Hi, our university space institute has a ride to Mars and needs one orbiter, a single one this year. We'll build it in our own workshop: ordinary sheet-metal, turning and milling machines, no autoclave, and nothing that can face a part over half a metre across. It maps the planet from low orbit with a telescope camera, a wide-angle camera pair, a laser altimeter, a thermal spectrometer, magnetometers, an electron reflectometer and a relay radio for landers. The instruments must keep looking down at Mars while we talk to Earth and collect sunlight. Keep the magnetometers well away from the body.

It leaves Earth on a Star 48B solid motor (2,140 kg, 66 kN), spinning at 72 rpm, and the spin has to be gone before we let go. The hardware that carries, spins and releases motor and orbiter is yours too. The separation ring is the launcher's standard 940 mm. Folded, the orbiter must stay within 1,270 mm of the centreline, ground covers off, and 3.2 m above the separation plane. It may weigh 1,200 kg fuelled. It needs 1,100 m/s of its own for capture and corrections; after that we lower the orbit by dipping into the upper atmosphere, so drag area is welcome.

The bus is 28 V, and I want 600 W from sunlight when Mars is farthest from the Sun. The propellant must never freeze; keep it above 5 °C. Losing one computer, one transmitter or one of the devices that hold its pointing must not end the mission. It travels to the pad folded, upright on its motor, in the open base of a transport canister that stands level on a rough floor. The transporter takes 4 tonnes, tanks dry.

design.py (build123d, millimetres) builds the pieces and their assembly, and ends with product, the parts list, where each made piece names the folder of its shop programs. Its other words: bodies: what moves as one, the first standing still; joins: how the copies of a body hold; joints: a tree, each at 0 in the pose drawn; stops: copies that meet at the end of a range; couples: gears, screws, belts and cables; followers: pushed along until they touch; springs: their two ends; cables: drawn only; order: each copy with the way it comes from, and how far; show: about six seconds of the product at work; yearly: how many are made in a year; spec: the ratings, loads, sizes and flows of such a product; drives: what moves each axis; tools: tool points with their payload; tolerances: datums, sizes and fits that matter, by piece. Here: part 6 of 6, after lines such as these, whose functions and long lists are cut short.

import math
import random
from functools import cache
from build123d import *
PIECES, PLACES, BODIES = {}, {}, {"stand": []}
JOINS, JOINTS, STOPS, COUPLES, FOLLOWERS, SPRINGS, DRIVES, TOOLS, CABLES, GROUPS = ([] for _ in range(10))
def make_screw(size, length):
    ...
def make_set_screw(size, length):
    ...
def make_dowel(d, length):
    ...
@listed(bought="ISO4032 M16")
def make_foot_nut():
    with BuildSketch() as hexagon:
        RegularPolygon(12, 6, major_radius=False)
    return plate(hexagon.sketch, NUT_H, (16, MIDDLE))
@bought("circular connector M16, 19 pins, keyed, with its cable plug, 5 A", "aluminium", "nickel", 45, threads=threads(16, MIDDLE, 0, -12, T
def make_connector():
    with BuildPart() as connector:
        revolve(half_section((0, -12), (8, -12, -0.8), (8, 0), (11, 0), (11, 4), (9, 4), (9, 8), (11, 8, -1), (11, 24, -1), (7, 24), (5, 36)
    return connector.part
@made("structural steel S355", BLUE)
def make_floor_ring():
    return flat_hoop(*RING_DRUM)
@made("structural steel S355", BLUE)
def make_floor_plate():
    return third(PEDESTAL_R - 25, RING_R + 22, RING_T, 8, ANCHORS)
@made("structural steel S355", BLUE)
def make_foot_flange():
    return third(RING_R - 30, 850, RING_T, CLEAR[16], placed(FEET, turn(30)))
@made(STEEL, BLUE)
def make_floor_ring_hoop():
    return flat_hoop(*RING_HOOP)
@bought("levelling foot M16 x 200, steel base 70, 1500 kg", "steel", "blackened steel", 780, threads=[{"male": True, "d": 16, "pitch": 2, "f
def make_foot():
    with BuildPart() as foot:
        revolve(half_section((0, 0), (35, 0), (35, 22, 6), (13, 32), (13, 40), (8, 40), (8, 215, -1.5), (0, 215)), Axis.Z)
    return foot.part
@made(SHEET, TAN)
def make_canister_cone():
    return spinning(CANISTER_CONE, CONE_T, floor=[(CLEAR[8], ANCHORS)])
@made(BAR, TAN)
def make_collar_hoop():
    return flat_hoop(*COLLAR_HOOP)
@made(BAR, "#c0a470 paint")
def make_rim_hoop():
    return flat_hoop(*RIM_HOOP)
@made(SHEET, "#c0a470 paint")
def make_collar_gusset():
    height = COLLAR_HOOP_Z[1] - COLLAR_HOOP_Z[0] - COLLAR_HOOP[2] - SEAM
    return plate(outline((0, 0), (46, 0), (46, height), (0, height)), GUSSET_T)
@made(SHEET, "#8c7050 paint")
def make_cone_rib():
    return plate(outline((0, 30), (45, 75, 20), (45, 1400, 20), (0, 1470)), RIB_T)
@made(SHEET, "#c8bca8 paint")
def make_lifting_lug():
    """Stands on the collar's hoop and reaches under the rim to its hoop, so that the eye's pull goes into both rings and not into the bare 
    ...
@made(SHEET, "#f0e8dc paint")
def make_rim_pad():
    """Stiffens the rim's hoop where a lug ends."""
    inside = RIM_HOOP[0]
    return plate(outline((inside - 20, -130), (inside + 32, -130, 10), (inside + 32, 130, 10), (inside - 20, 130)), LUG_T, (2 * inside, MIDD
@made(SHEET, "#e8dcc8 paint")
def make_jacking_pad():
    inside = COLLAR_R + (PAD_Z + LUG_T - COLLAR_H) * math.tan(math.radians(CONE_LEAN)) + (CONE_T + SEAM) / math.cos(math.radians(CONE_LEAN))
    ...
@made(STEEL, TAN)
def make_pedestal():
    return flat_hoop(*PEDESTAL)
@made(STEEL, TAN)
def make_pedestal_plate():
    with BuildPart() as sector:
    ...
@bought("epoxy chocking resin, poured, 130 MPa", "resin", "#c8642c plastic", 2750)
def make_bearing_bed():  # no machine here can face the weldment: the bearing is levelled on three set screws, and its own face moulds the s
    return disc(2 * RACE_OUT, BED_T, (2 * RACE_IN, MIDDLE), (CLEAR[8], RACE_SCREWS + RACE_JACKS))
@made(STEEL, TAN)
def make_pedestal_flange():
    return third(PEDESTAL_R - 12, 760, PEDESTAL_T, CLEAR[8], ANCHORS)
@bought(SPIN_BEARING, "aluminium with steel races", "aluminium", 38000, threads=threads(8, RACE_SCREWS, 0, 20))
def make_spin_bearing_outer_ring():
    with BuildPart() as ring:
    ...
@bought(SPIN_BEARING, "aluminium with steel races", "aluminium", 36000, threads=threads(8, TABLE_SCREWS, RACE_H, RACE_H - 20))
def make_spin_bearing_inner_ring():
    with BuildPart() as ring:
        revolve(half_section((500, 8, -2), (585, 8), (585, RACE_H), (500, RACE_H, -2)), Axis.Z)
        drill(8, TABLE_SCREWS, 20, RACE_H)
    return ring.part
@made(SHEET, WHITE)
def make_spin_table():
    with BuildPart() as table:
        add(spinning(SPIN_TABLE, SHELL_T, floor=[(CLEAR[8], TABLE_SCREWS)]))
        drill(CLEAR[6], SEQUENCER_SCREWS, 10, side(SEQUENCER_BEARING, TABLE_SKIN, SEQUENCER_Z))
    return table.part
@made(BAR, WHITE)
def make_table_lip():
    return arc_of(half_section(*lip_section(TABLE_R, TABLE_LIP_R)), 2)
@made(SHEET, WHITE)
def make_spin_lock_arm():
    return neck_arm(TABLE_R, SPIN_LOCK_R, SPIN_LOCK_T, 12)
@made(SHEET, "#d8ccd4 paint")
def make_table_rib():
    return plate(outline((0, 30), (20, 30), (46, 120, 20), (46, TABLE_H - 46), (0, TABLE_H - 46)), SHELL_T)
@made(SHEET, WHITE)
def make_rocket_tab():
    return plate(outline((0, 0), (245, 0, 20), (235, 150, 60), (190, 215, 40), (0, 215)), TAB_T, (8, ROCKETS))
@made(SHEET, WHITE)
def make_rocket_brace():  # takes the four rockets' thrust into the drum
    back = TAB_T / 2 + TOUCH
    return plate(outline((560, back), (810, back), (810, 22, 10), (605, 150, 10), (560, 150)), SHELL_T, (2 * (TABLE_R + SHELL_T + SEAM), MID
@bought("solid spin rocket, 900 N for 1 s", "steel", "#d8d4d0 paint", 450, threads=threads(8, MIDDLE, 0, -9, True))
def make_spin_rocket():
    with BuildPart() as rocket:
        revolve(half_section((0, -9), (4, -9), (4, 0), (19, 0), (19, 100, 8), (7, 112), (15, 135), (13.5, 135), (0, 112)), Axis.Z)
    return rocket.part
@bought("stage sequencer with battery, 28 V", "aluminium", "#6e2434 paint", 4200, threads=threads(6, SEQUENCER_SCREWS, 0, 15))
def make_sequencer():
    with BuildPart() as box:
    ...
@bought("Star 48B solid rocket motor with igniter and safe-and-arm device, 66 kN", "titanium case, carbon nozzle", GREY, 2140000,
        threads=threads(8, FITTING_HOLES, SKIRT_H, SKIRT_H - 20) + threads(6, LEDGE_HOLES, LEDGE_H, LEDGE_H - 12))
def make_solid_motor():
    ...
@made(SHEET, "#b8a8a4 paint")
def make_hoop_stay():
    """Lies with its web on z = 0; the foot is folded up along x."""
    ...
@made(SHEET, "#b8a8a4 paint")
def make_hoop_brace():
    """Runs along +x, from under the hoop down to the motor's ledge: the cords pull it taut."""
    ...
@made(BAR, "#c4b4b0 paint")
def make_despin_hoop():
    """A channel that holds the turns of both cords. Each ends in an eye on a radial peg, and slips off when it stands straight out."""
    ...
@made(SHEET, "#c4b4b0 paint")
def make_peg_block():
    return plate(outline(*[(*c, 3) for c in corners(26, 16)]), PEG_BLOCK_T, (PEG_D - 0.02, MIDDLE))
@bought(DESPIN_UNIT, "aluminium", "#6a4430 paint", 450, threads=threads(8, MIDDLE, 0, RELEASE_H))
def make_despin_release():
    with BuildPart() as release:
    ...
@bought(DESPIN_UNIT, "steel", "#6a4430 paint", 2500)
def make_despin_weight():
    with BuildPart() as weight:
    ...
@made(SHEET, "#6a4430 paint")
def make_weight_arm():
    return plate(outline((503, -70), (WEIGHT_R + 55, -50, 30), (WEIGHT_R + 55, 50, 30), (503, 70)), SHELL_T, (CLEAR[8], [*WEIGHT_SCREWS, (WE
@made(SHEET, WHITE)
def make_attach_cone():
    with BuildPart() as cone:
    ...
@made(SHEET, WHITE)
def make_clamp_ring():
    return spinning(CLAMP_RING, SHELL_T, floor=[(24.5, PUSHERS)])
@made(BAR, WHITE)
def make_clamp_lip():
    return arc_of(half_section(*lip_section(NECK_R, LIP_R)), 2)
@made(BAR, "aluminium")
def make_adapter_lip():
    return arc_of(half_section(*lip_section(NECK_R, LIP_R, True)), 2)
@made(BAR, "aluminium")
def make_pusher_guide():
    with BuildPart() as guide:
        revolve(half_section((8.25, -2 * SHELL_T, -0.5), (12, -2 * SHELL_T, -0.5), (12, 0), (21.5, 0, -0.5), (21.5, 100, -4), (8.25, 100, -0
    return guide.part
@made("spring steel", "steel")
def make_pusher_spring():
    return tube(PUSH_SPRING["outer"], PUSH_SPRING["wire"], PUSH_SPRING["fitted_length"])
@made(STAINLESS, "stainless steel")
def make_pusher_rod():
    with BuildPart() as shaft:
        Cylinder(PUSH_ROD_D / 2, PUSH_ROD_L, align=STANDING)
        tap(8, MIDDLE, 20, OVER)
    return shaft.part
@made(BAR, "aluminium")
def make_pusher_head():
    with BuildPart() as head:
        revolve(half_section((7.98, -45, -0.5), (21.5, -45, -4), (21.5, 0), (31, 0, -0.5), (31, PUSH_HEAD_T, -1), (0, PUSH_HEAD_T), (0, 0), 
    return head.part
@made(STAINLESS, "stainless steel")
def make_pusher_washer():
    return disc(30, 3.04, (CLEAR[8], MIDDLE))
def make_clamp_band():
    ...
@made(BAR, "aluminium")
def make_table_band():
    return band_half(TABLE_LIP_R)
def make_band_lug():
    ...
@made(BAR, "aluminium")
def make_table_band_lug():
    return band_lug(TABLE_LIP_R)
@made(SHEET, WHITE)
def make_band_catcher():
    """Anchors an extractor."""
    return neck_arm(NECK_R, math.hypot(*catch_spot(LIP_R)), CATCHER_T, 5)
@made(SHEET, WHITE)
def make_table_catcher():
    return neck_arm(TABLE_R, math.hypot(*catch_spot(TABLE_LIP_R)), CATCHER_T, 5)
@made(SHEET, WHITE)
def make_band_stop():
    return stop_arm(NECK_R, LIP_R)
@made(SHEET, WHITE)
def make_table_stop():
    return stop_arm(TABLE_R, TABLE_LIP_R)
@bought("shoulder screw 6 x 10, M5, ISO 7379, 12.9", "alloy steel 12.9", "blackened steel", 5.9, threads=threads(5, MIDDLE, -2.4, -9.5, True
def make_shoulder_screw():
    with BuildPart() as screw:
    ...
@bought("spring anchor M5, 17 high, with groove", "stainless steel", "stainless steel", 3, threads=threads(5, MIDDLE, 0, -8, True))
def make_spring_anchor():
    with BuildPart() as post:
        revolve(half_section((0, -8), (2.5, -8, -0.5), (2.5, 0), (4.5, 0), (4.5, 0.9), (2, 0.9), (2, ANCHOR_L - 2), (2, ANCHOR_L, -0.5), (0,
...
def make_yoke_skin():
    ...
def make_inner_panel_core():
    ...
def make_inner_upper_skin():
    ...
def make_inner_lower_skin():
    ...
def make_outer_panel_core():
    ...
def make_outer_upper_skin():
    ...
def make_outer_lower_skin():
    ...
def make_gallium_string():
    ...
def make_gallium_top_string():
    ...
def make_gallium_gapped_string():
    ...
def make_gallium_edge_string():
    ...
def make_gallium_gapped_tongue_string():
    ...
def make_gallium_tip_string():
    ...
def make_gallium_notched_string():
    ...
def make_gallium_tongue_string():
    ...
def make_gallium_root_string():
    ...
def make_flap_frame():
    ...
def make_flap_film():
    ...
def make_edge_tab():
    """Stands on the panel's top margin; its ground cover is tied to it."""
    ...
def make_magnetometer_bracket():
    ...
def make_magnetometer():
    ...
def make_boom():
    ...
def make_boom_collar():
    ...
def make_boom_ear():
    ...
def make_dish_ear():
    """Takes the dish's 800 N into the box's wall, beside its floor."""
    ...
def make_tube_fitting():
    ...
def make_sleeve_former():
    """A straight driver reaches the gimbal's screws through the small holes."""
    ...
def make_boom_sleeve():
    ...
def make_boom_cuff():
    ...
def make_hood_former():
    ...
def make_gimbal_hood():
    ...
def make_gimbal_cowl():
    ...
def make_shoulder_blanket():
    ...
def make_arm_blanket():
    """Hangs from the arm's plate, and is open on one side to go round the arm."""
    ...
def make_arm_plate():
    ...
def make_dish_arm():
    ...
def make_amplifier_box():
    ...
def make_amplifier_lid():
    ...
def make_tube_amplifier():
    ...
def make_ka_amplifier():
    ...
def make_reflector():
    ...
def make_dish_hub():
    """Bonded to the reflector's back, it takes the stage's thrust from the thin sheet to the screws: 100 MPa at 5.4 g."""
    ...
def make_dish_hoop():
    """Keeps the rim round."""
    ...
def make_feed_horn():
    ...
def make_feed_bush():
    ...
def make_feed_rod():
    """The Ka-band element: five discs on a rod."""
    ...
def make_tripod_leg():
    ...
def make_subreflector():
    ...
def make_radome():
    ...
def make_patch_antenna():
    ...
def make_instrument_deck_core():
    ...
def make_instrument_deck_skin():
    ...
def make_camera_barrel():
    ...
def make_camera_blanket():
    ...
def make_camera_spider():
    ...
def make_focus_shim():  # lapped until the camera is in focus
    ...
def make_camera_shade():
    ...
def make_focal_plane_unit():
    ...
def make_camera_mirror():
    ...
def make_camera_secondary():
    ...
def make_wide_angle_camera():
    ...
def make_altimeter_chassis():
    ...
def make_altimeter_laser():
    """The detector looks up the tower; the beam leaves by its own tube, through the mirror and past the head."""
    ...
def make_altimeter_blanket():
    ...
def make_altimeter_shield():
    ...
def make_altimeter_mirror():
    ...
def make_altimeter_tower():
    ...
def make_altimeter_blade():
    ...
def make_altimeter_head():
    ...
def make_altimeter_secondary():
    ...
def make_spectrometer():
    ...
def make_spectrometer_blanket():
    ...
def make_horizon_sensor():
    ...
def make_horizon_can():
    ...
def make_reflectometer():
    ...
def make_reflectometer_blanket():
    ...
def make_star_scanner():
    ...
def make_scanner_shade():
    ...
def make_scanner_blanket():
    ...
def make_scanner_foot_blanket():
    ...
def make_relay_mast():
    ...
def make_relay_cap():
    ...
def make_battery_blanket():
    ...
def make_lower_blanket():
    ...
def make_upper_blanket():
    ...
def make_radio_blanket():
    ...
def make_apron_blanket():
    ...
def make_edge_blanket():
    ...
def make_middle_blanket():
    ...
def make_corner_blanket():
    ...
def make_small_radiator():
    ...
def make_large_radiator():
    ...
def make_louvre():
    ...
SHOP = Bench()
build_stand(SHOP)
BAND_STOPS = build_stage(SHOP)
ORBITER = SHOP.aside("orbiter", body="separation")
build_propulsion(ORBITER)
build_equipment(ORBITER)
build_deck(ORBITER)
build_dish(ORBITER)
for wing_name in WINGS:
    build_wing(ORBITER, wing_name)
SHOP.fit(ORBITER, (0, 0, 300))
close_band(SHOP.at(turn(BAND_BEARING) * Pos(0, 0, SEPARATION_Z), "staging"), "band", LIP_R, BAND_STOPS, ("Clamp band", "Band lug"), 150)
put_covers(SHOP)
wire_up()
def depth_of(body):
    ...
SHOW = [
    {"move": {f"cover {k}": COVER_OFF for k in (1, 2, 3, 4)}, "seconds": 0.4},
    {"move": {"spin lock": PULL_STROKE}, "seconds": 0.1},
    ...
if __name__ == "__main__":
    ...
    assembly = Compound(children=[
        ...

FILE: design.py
        *[at * make_power_wall_core() for at in PLACES["Power wall core"]],  # Power wall core
        *[at * make_power_wall_skin() for at in PLACES["Power wall skin"]],  # Power wall skin
        *[at * make_charge_regulator() for at in PLACES["Charge regulator"]],  # Charge regulator
        *[at * make_inertial_unit() for at in PLACES["Inertial unit"]],  # Inertial unit
        *[at * make_recorder() for at in PLACES["Recorder"]],  # Recorder
        *[at * make_power_tray() for at in PLACES["Power tray"]],  # Power tray
        *[at * make_power_board() for at in PLACES["Power board"]],  # Power board
        *[at * make_load_board() for at in PLACES["Load board"]],  # Load board
        *[at * make_gimbal_board() for at in PLACES["Gimbal board"]],  # Gimbal board
        *[at * make_computer_wall_core() for at in PLACES["Computer wall core"]],  # Computer wall core
        *[at * make_computer_wall_skin() for at in PLACES["Computer wall skin"]],  # Computer wall skin
        *[at * make_computer() for at in PLACES["Computer"]],  # Computer
        *[at * make_interface_unit() for at in PLACES["Interface unit"]],  # Interface unit
        *[at * make_radio_wall_core() for at in PLACES["Radio wall core"]],  # Radio wall core
        *[at * make_radio_wall_skin() for at in PLACES["Radio wall skin"]],  # Radio wall skin
        *[at * make_transponder() for at in PLACES["Transponder"]],  # Transponder
        *[at * make_oscillator() for at in PLACES["Oscillator"]],  # Oscillator
        *[at * make_telemetry_unit() for at in PLACES["Telemetry unit"]],  # Telemetry unit
        *[at * make_dish_post() for at in PLACES["Dish post"]],  # Dish post
        *[at * make_driver_wall_core() for at in PLACES["Driver wall core"]],  # Driver wall core
        *[at * make_driver_wall_skin() for at in PLACES["Driver wall skin"]],  # Driver wall skin
        *[at * make_payload_data_unit() for at in PLACES["Payload data unit"]],  # Payload data unit
        *[at * make_module_spacer() for at in PLACES["Module spacer"]],  # Module spacer
        *[at * make_lock_stay() for at in PLACES["Lock stay"]],  # Lock stay
        *[at * make_instrument_deck_core() for at in PLACES["Instrument deck core"]],  # Instrument deck core
        *[at * make_instrument_deck_skin() for at in PLACES["Instrument deck skin"]],  # Instrument deck skin
        *[at * make_camera_barrel() for at in PLACES["Camera barrel"]],  # Camera barrel
        *[at * make_camera_blanket() for at in PLACES["Camera blanket"]],  # Camera blanket
        *[at * make_focal_plane_unit() for at in PLACES["Focal plane unit"]],  # Focal plane unit
        *[at * make_camera_mirror() for at in PLACES["Camera mirror"]],  # Camera mirror
        *[at * make_camera_spider() for at in PLACES["Camera spider"]],  # Camera spider
        *[at * make_focus_shim() for at in PLACES["Focus shim"]],  # Focus shim
        *[at * make_camera_secondary() for at in PLACES["Camera secondary"]],  # Camera secondary
        *[at * make_camera_shade() for at in PLACES["Camera shade"]],  # Camera shade
        *[at * make_altimeter_laser() for at in PLACES["Altimeter laser"]],  # Altimeter laser
        *[at * make_altimeter_chassis() for at in PLACES["Altimeter chassis"]],  # Altimeter chassis
        *[at * make_altimeter_blanket() for at in PLACES["Altimeter blanket"]],  # Altimeter blanket
        *[at * make_altimeter_shield() for at in PLACES["Altimeter shield"]],  # Altimeter shield
        *[at * make_altimeter_mirror() for at in PLACES["Altimeter mirror"]],  # Altimeter mirror
        *[at * make_altimeter_tower() for at in PLACES["Altimeter tower"]],  # Altimeter tower
        *[at * make_altimeter_blade() for at in PLACES["Altimeter blade"]],  # Altimeter blade
        *[at * make_altimeter_head() for at in PLACES["Altimeter head"]],  # Altimeter head
        *[at * make_altimeter_secondary() for at in PLACES["Altimeter secondary"]],  # Altimeter secondary
        *[at * make_wide_angle_camera() for at in PLACES["Wide angle camera"]],  # Wide angle camera
        *[at * make_spectrometer() for at in PLACES["Spectrometer"]],  # Spectrometer
        *[at * make_spectrometer_blanket() for at in PLACES["Spectrometer blanket"]],  # Spectrometer blanket
        *[at * make_horizon_sensor() for at in PLACES["Horizon sensor"]],  # Horizon sensor
        *[at * make_reflectometer() for at in PLACES["Reflectometer"]],  # Reflectometer
        *[at * make_horizon_can() for at in PLACES["Horizon can"]],  # Horizon can
        *[at * make_reflectometer_blanket() for at in PLACES["Reflectometer blanket"]],  # Reflectometer blanket
        *[at * make_star_scanner() for at in PLACES["Star scanner"]],  # Star scanner
        *[at * make_scanner_foot_blanket() for at in PLACES["Scanner foot blanket"]],  # Scanner foot blanket
        *[at * make_scanner_shade() for at in PLACES["Scanner shade"]],  # Scanner shade
        *[at * make_scanner_blanket() for at in PLACES["Scanner blanket"]],  # Scanner blanket
        *[at * make_tube_fitting() for at in PLACES["Tube fitting"]],  # Tube fitting
        *[at * make_relay_mast() for at in PLACES["Relay mast"]],  # Relay mast
        *[at * make_relay_cap() for at in PLACES["Relay cap"]],  # Relay cap
        *[at * make_small_radiator() for at in PLACES["Small radiator"]],  # Small radiator
        *[at * make_large_radiator() for at in PLACES["Large radiator"]],  # Large radiator
        *[at * make_louvre() for at in PLACES["Louvre"]],  # Louvre
        *[at * make_patch_antenna() for at in PLACES["Patch antenna"]],  # Patch antenna
        *[at * make_battery_blanket() for at in PLACES["Battery blanket"]],  # Battery blanket
        *[at * make_lower_blanket() for at in PLACES["Lower blanket"]],  # Lower blanket
        *[at * make_upper_blanket() for at in PLACES["Upper blanket"]],  # Upper blanket
        *[at * make_radio_blanket() for at in PLACES["Radio blanket"]],  # Radio blanket
        *[at * make_apron_blanket() for at in PLACES["Apron blanket"]],  # Apron blanket
        *[at * make_edge_blanket() for at in PLACES["Edge blanket"]],  # Edge blanket
        *[at * make_middle_blanket() for at in PLACES["Middle blanket"]],  # Middle blanket
        *[at * make_corner_blanket() for at in PLACES["Corner blanket"]],  # Corner blanket
        *[at * make_boom() for at in PLACES["Boom"]],  # Boom
        *[at * make_reducer_output() for at in PLACES["Reducer output"]],  # Reducer output
        *[at * make_reducer_input() for at in PLACES["Reducer input"]],  # Reducer input
        *[at * make_reducer_housing() for at in PLACES["Reducer housing"]],  # Reducer housing
        *[at * make_rotor_hub() for at in PLACES["Rotor hub"]],  # Rotor hub
        *[at * make_gimbal_rotor() for at in PLACES["Gimbal rotor"]],  # Gimbal rotor
        *[at * make_cable_tube() for at in PLACES["Cable tube"]],  # Cable tube
        *[at * make_encoder_disc() for at in PLACES["Encoder disc"]],  # Encoder disc
        *[at * make_index_disc() for at in PLACES["Index disc"]],  # Index disc
        *[at * make_actuator_housing() for at in PLACES["Actuator housing"]],  # Actuator housing
        *[at * make_encoder_board() for at in PLACES["Encoder board"]],  # Encoder board
        *[at * make_actuator_plug() for at in PLACES["Actuator plug"]],  # Actuator plug
        *[at * make_gimbal_stator() for at in PLACES["Gimbal stator"]],  # Gimbal stator
        *[at * make_slip_ring_core() for at in PLACES["Slip ring core"]],  # Slip ring core
        *[at * make_slip_ring_case() for at in PLACES["Slip ring case"]],  # Slip ring case
        *[at * make_hood_former() for at in PLACES["Hood former"]],  # Hood former
        *[at * make_gimbal_bracket() for at in PLACES["Gimbal bracket"]],  # Gimbal bracket
        *[at * make_dish_bracket() for at in PLACES["Dish bracket"]],  # Dish bracket
        *[at * make_sleeve_former() for at in PLACES["Sleeve former"]],  # Sleeve former
        *[at * make_boom_sleeve() for at in PLACES["Boom sleeve"]],  # Boom sleeve
        *[at * make_boom_cuff() for at in PLACES["Boom cuff"]],  # Boom cuff
        *[at * make_boom_collar() for at in PLACES["Boom collar"]],  # Boom collar
        *[at * make_boom_ear() for at in PLACES["Boom ear"]],  # Boom ear
        *[at * make_ear_lock_rod() for at in PLACES["Ear lock rod"]],  # Ear lock rod
        *[at * make_amplifier_box() for at in PLACES["Amplifier box"]],  # Amplifier box
        *[at * make_dish_arm() for at in PLACES["Dish arm"]],  # Dish arm
        *[at * make_arm_plate() for at in PLACES["Arm plate"]],  # Arm plate
        *[at * make_arm_blanket() for at in PLACES["Arm blanket"]],  # Arm blanket
        *[at * make_dish_ear() for at in PLACES["Dish ear"]],  # Dish ear
        *[at * make_reflector() for at in PLACES["Reflector"]],  # Reflector
        *[at * make_dish_hub() for at in PLACES["Dish hub"]],  # Dish hub
        *[at * make_dish_hoop() for at in PLACES["Dish hoop"]],  # Dish hoop
        *[at * make_feed_horn() for at in PLACES["Feed horn"]],  # Feed horn
        *[at * make_feed_bush() for at in PLACES["Feed bush"]],  # Feed bush
        *[at * make_feed_rod() for at in PLACES["Feed rod"]],  # Feed rod
        *[at * make_tripod_leg() for at in PLACES["Tripod leg"]],  # Tripod leg
        *[at * make_subreflector() for at in PLACES["Subreflector"]],  # Subreflector
        *[at * make_radome() for at in PLACES["Radome"]],  # Radome
        *[at * make_tube_amplifier() for at in PLACES["Tube amplifier"]],  # Tube amplifier
        *[at * make_ka_amplifier() for at in PLACES["Ka amplifier"]],  # Ka amplifier
        *[at * make_amplifier_lid() for at in PLACES["Amplifier lid"]],  # Amplifier lid
        *[at * make_gimbal_hood() for at in PLACES["Gimbal hood"]],  # Gimbal hood
        *[at * make_gimbal_cowl() for at in PLACES["Gimbal cowl"]],  # Gimbal cowl
        *[at * make_shoulder_blanket() for at in PLACES["Shoulder blanket"]],  # Shoulder blanket
        *[at * make_yoke_core() for at in PLACES["Yoke core"]],  # Yoke core
        *[at * make_yoke_skin() for at in PLACES["Yoke skin"]],  # Yoke skin
        *[at * make_hinge_leaf() for at in PLACES["Hinge leaf"]],  # Hinge leaf
        *[at * make_panel_arbor() for at in PLACES["Panel arbor"]],  # Panel arbor
        *[at * make_panel_spring() for at in PLACES["Panel spring"]],  # Panel spring
        *[at * make_dowel(DOWEL_D, DOWEL_L) for at in PLACES["Leaf dowel"]],  # Leaf dowel
        *[at * make_diamond_pin() for at in PLACES["Diamond pin"]],  # Diamond pin
        *[at * make_panel_damper_case() for at in PLACES["Panel damper case"]],  # Panel damper case
        *[at * make_panel_damper_shaft() for at in PLACES["Panel damper shaft"]],  # Panel damper shaft
        *[at * make_panel_latch_case() for at in PLACES["Panel latch case"]],  # Panel latch case
        *[at * make_panel_latch_pin() for at in PLACES["Panel latch pin"]],  # Panel latch pin
        *[at * make_potentiometer_case() for at in PLACES["Potentiometer case"]],  # Potentiometer case
        *[at * make_potentiometer_shaft() for at in PLACES["Potentiometer shaft"]],  # Potentiometer shaft
        *[at * make_inner_panel_core() for at in PLACES["Inner panel core"]],  # Inner panel core
        *[at * make_inner_upper_skin() for at in PLACES["Inner upper skin"]],  # Inner upper skin
        *[at * make_inner_lower_skin() for at in PLACES["Inner lower skin"]],  # Inner lower skin
        *[at * make_gallium_notched_string() for at in PLACES["Gallium notched string"]],  # Gallium notched string
        *[at * make_gallium_string() for at in PLACES["Gallium string"]],  # Gallium string
        *[at * make_gallium_edge_string() for at in PLACES["Gallium edge string"]],  # Gallium edge string
        *[at * make_gallium_tongue_string() for at in PLACES["Gallium tongue string"]],  # Gallium tongue string
        *[at * make_gallium_root_string() for at in PLACES["Gallium root string"]],  # Gallium root string
        *[at * make_lock_bush() for at in PLACES["Lock bush"]],  # Lock bush
        *[at * make_hinge_doubler() for at in PLACES["Hinge doubler"]],  # Hinge doubler
        *[at * make_outer_panel_core() for at in PLACES["Outer panel core"]],  # Outer panel core
        *[at * make_outer_upper_skin() for at in PLACES["Outer upper skin"]],  # Outer upper skin
        *[at * make_outer_lower_skin() for at in PLACES["Outer lower skin"]],  # Outer lower skin
        *[at * make_edge_tab() for at in PLACES["Edge tab"]],  # Edge tab
        *[at * make_gallium_top_string() for at in PLACES["Gallium top string"]],  # Gallium top string
        *[at * make_gallium_gapped_string() for at in PLACES["Gallium gapped string"]],  # Gallium gapped string
        *[at * make_gallium_gapped_tongue_string() for at in PLACES["Gallium gapped tongue string"]],  # Gallium gapped tongue string
        *[at * make_gallium_tip_string() for at in PLACES["Gallium tip string"]],  # Gallium tip string
        *[at * make_flap_leaf() for at in PLACES["Flap leaf"]],  # Flap leaf
        *[at * make_dowel(8, 60) for at in PLACES["Flap pin"]],  # Flap pin
        *[at * make_flap_frame() for at in PLACES["Flap frame"]],  # Flap frame
        *[at * make_flap_film() for at in PLACES["Flap film"]],  # Flap film
        *[at * make_wing_lock_rod() for at in PLACES["Wing lock rod"]],  # Wing lock rod
        *[at * make_magnetometer_bracket() for at in PLACES["Magnetometer bracket"]],  # Magnetometer bracket
        *[at * make_magnetometer() for at in PLACES["Magnetometer"]],  # Magnetometer
        *[at * make_clamp_band() for at in PLACES["Clamp band"]],  # Clamp band
        *[at * make_band_lug() for at in PLACES["Band lug"]],  # Band lug
        *[at * make_thruster_cover() for at in PLACES["Thruster cover"]],  # Thruster cover
        *[at * make_cover_pad() for at in PLACES["Cover pad"]],  # Cover pad
        *[at * make_screw(3, 8) for at in PLACES["Screw M3x8"]],  # Screw M3x8
        *[at * make_screw(4, 10) for at in PLACES["Screw M4x10"]],  # Screw M4x10
        *[at * make_screw(4, 12) for at in PLACES["Screw M4x12"]],  # Screw M4x12
        *[at * make_screw(4, 14) for at in PLACES["Screw M4x14"]],  # Screw M4x14
        *[at * make_screw(4, 16) for at in PLACES["Screw M4x16"]],  # Screw M4x16
        *[at * make_screw(4, 20) for at in PLACES["Screw M4x20"]],  # Screw M4x20
        *[at * make_screw(4, 25) for at in PLACES["Screw M4x25"]],  # Screw M4x25
        *[at * make_screw(4, 8) for at in PLACES["Screw M4x8"]],  # Screw M4x8
        *[at * make_screw(5, 100) for at in PLACES["Screw M5x100"]],  # Screw M5x100
        *[at * make_screw(5, 12) for at in PLACES["Screw M5x12"]],  # Screw M5x12
        *[at * make_screw(5, 16) for at in PLACES["Screw M5x16"]],  # Screw M5x16
        *[at * make_screw(5, 20) for at in PLACES["Screw M5x20"]],  # Screw M5x20
        *[at * make_screw(5, 55) for at in PLACES["Screw M5x55"]],  # Screw M5x55
        *[at * make_screw(6, 12) for at in PLACES["Screw M6x12"]],  # Screw M6x12
        *[at * make_screw(6, 14) for at in PLACES["Screw M6x14"]],  # Screw M6x14
        *[at * make_screw(6, 16) for at in PLACES["Screw M6x16"]],  # Screw M6x16
        *[at * make_screw(6, 20) for at in PLACES["Screw M6x20"]],  # Screw M6x20
        *[at * make_screw(6, 60) for at in PLACES["Screw M6x60"]],  # Screw M6x60
        *[at * make_screw(8, 10) for at in PLACES["Screw M8x10"]],  # Screw M8x10
        *[at * make_screw(8, 16) for at in PLACES["Screw M8x16"]],  # Screw M8x16
        *[at * make_screw(8, 20) for at in PLACES["Screw M8x20"]],  # Screw M8x20
        *[at * make_screw(8, 25) for at in PLACES["Screw M8x25"]],  # Screw M8x25
        *[at * make_screw(8, 35) for at in PLACES["Screw M8x35"]],  # Screw M8x35
        *[at * make_screw(8, 90) for at in PLACES["Screw M8x90"]],  # Screw M8x90
        *[at * make_set_screw(3, 16) for at in PLACES["Set screw M3x16"]],  # Set screw M3x16
        *[at * make_set_screw(3, 6) for at in PLACES["Set screw M3x6"]],  # Set screw M3x6
        *[at * make_set_screw(4, 8) for at in PLACES["Set screw M4x8"]],  # Set screw M4x8
        *[at * make_set_screw(5, 10) for at in PLACES["Set screw M5x10"]],  # Set screw M5x10
        *[at * make_set_screw(8, 20) for at in PLACES["Set screw M8x20"]],  # Set screw M8x20
    ])

product = {
    "name": "On its Star 48B stage",
    "yearly": 1,

    "pieces": PIECES,
    "bodies": BODIES,
    "joins": JOINS,
    "joints": sorted(JOINTS, key=lambda joint: depth_of(joint["name"])),
    "stops": STOPS,
    "couples": COUPLES,
    "followers": FOLLOWERS,
    "springs": SPRINGS,
    "drives": DRIVES,  # made for free fall: on the ground the wings and the dish are moved only on air pads or slings
    "tools": TOOLS,
    # Supply: the arrays (980 W with Mars farthest from the Sun) and two 20 Ah batteries feed the charge regulator, which takes at most 17.5 A from either wing and holds the 28 V bus at up to 35 A.
    # Load boards A and B: 28 V straight from the regulator, 9 A each for units and instruments and 7.3 A for heaters, and a fuse for every load. Each side has a computer, an interface unit, a transponder and one circuit of every heater,
    #   which are always on, and an inertial unit, a tube amplifier, a telemetry unit, one or two recorders and half the instruments behind switches, by which either computer sheds them. Plugs: supply, the four walls, instruments, dish, heaters.
    # Heaters: each tank, drain line, latch valve, fill valve, thruster line and thruster block has two circuits, each behind two thermostats of its own.
    # Power board: 28 V, 15 A drive rail behind the stop relay, which safe mode or the safing plug opens; 28 V, 10 A valve rail behind enable and arm relays, with 20 channels, each on its own 2 A fuse:
    #   12 thrusters, 2 groups of catalyst heaters, the engine, the opening and the shutting coil of both latch valves, and the dampers' heaters. Its controller and relay coils have a 1 A fuse of their own.
    #   Pins in use on its 19-pin plugs: command bus 4, gimbal boards 12, wheels 16, safing plug 2, supply 14, two pairs of clusters 14 each, engine, latch valves and dampers 12.
    # Pyro boards A and B: 28 V straight from the regulator, each on its own 15 A fuse, behind the safing plug and enable and arm relays. The 12 channels of each fire one initiator of the ten pin pullers and
    #   the regulator's two valves for 30 ms, through a fusible 4.7 ohm resistor in the initiator's plug: 4.9 A, and 6 A if it stays shorted. Pins in use: wing locks 16, dish, boom and helium 8, supply 8, safing plug 2.
    # Gimbal boards (near wing, far wing, dish): two three-phase bridges of 28 V, 2 A each for the 0.85 A steppers; one cable to each actuator carries the phases, 5 V and the encoder's three signals.
    # Wheel boards: one 28 V, 8 A bridge each with the Hall inputs and an amplifier on each leg's shunt; one cable from the drive rail carries supply and torque demand, and the computer holds the four to 9 A together.
    # No axis has a brake: the steppers' detent holds through 200 to 1, and they stay powered while the main engine burns.
    # Sensors: the interface units feed and read both Sun sensors, the three root dampers' and the four hinge potentiometers, and the magnetometers.
    # Stage: the table's sequencer, with its own 28 V battery, fires the spin lock, the spin rockets and the nuts of the table's band. A second one flies on the attach fitting:
    #   it fires the igniter, feeds the damping unit, and fires the despin releases and the nuts of the orbiter's band.
    # Array power (9 + 9 circuits), the outer actuator, the wing's sensors, and the dish's supply and X-band line cross each gimbal axis by its slip ring
    "cables": CABLES,
    "tolerances": {"Hinge leaf": {"features": [{"at": [*spot, -LEAF_T / 2], "size": "H7", "position": DOWEL_ZONE} for spot in LEAF_DOWELS]}},
    "order": SHOP.steps,
    "show": SHOW,
    # Aft frame, rings, bands, tanks and launch locks are sized for the stage's burn, 5.4 g with full tanks; the launcher's vibration is not worked out
    "spec": {"grams": 3543000, "volts": 28, "loads": [{"in": "Tank dome-1", "bar": 17}]},
}
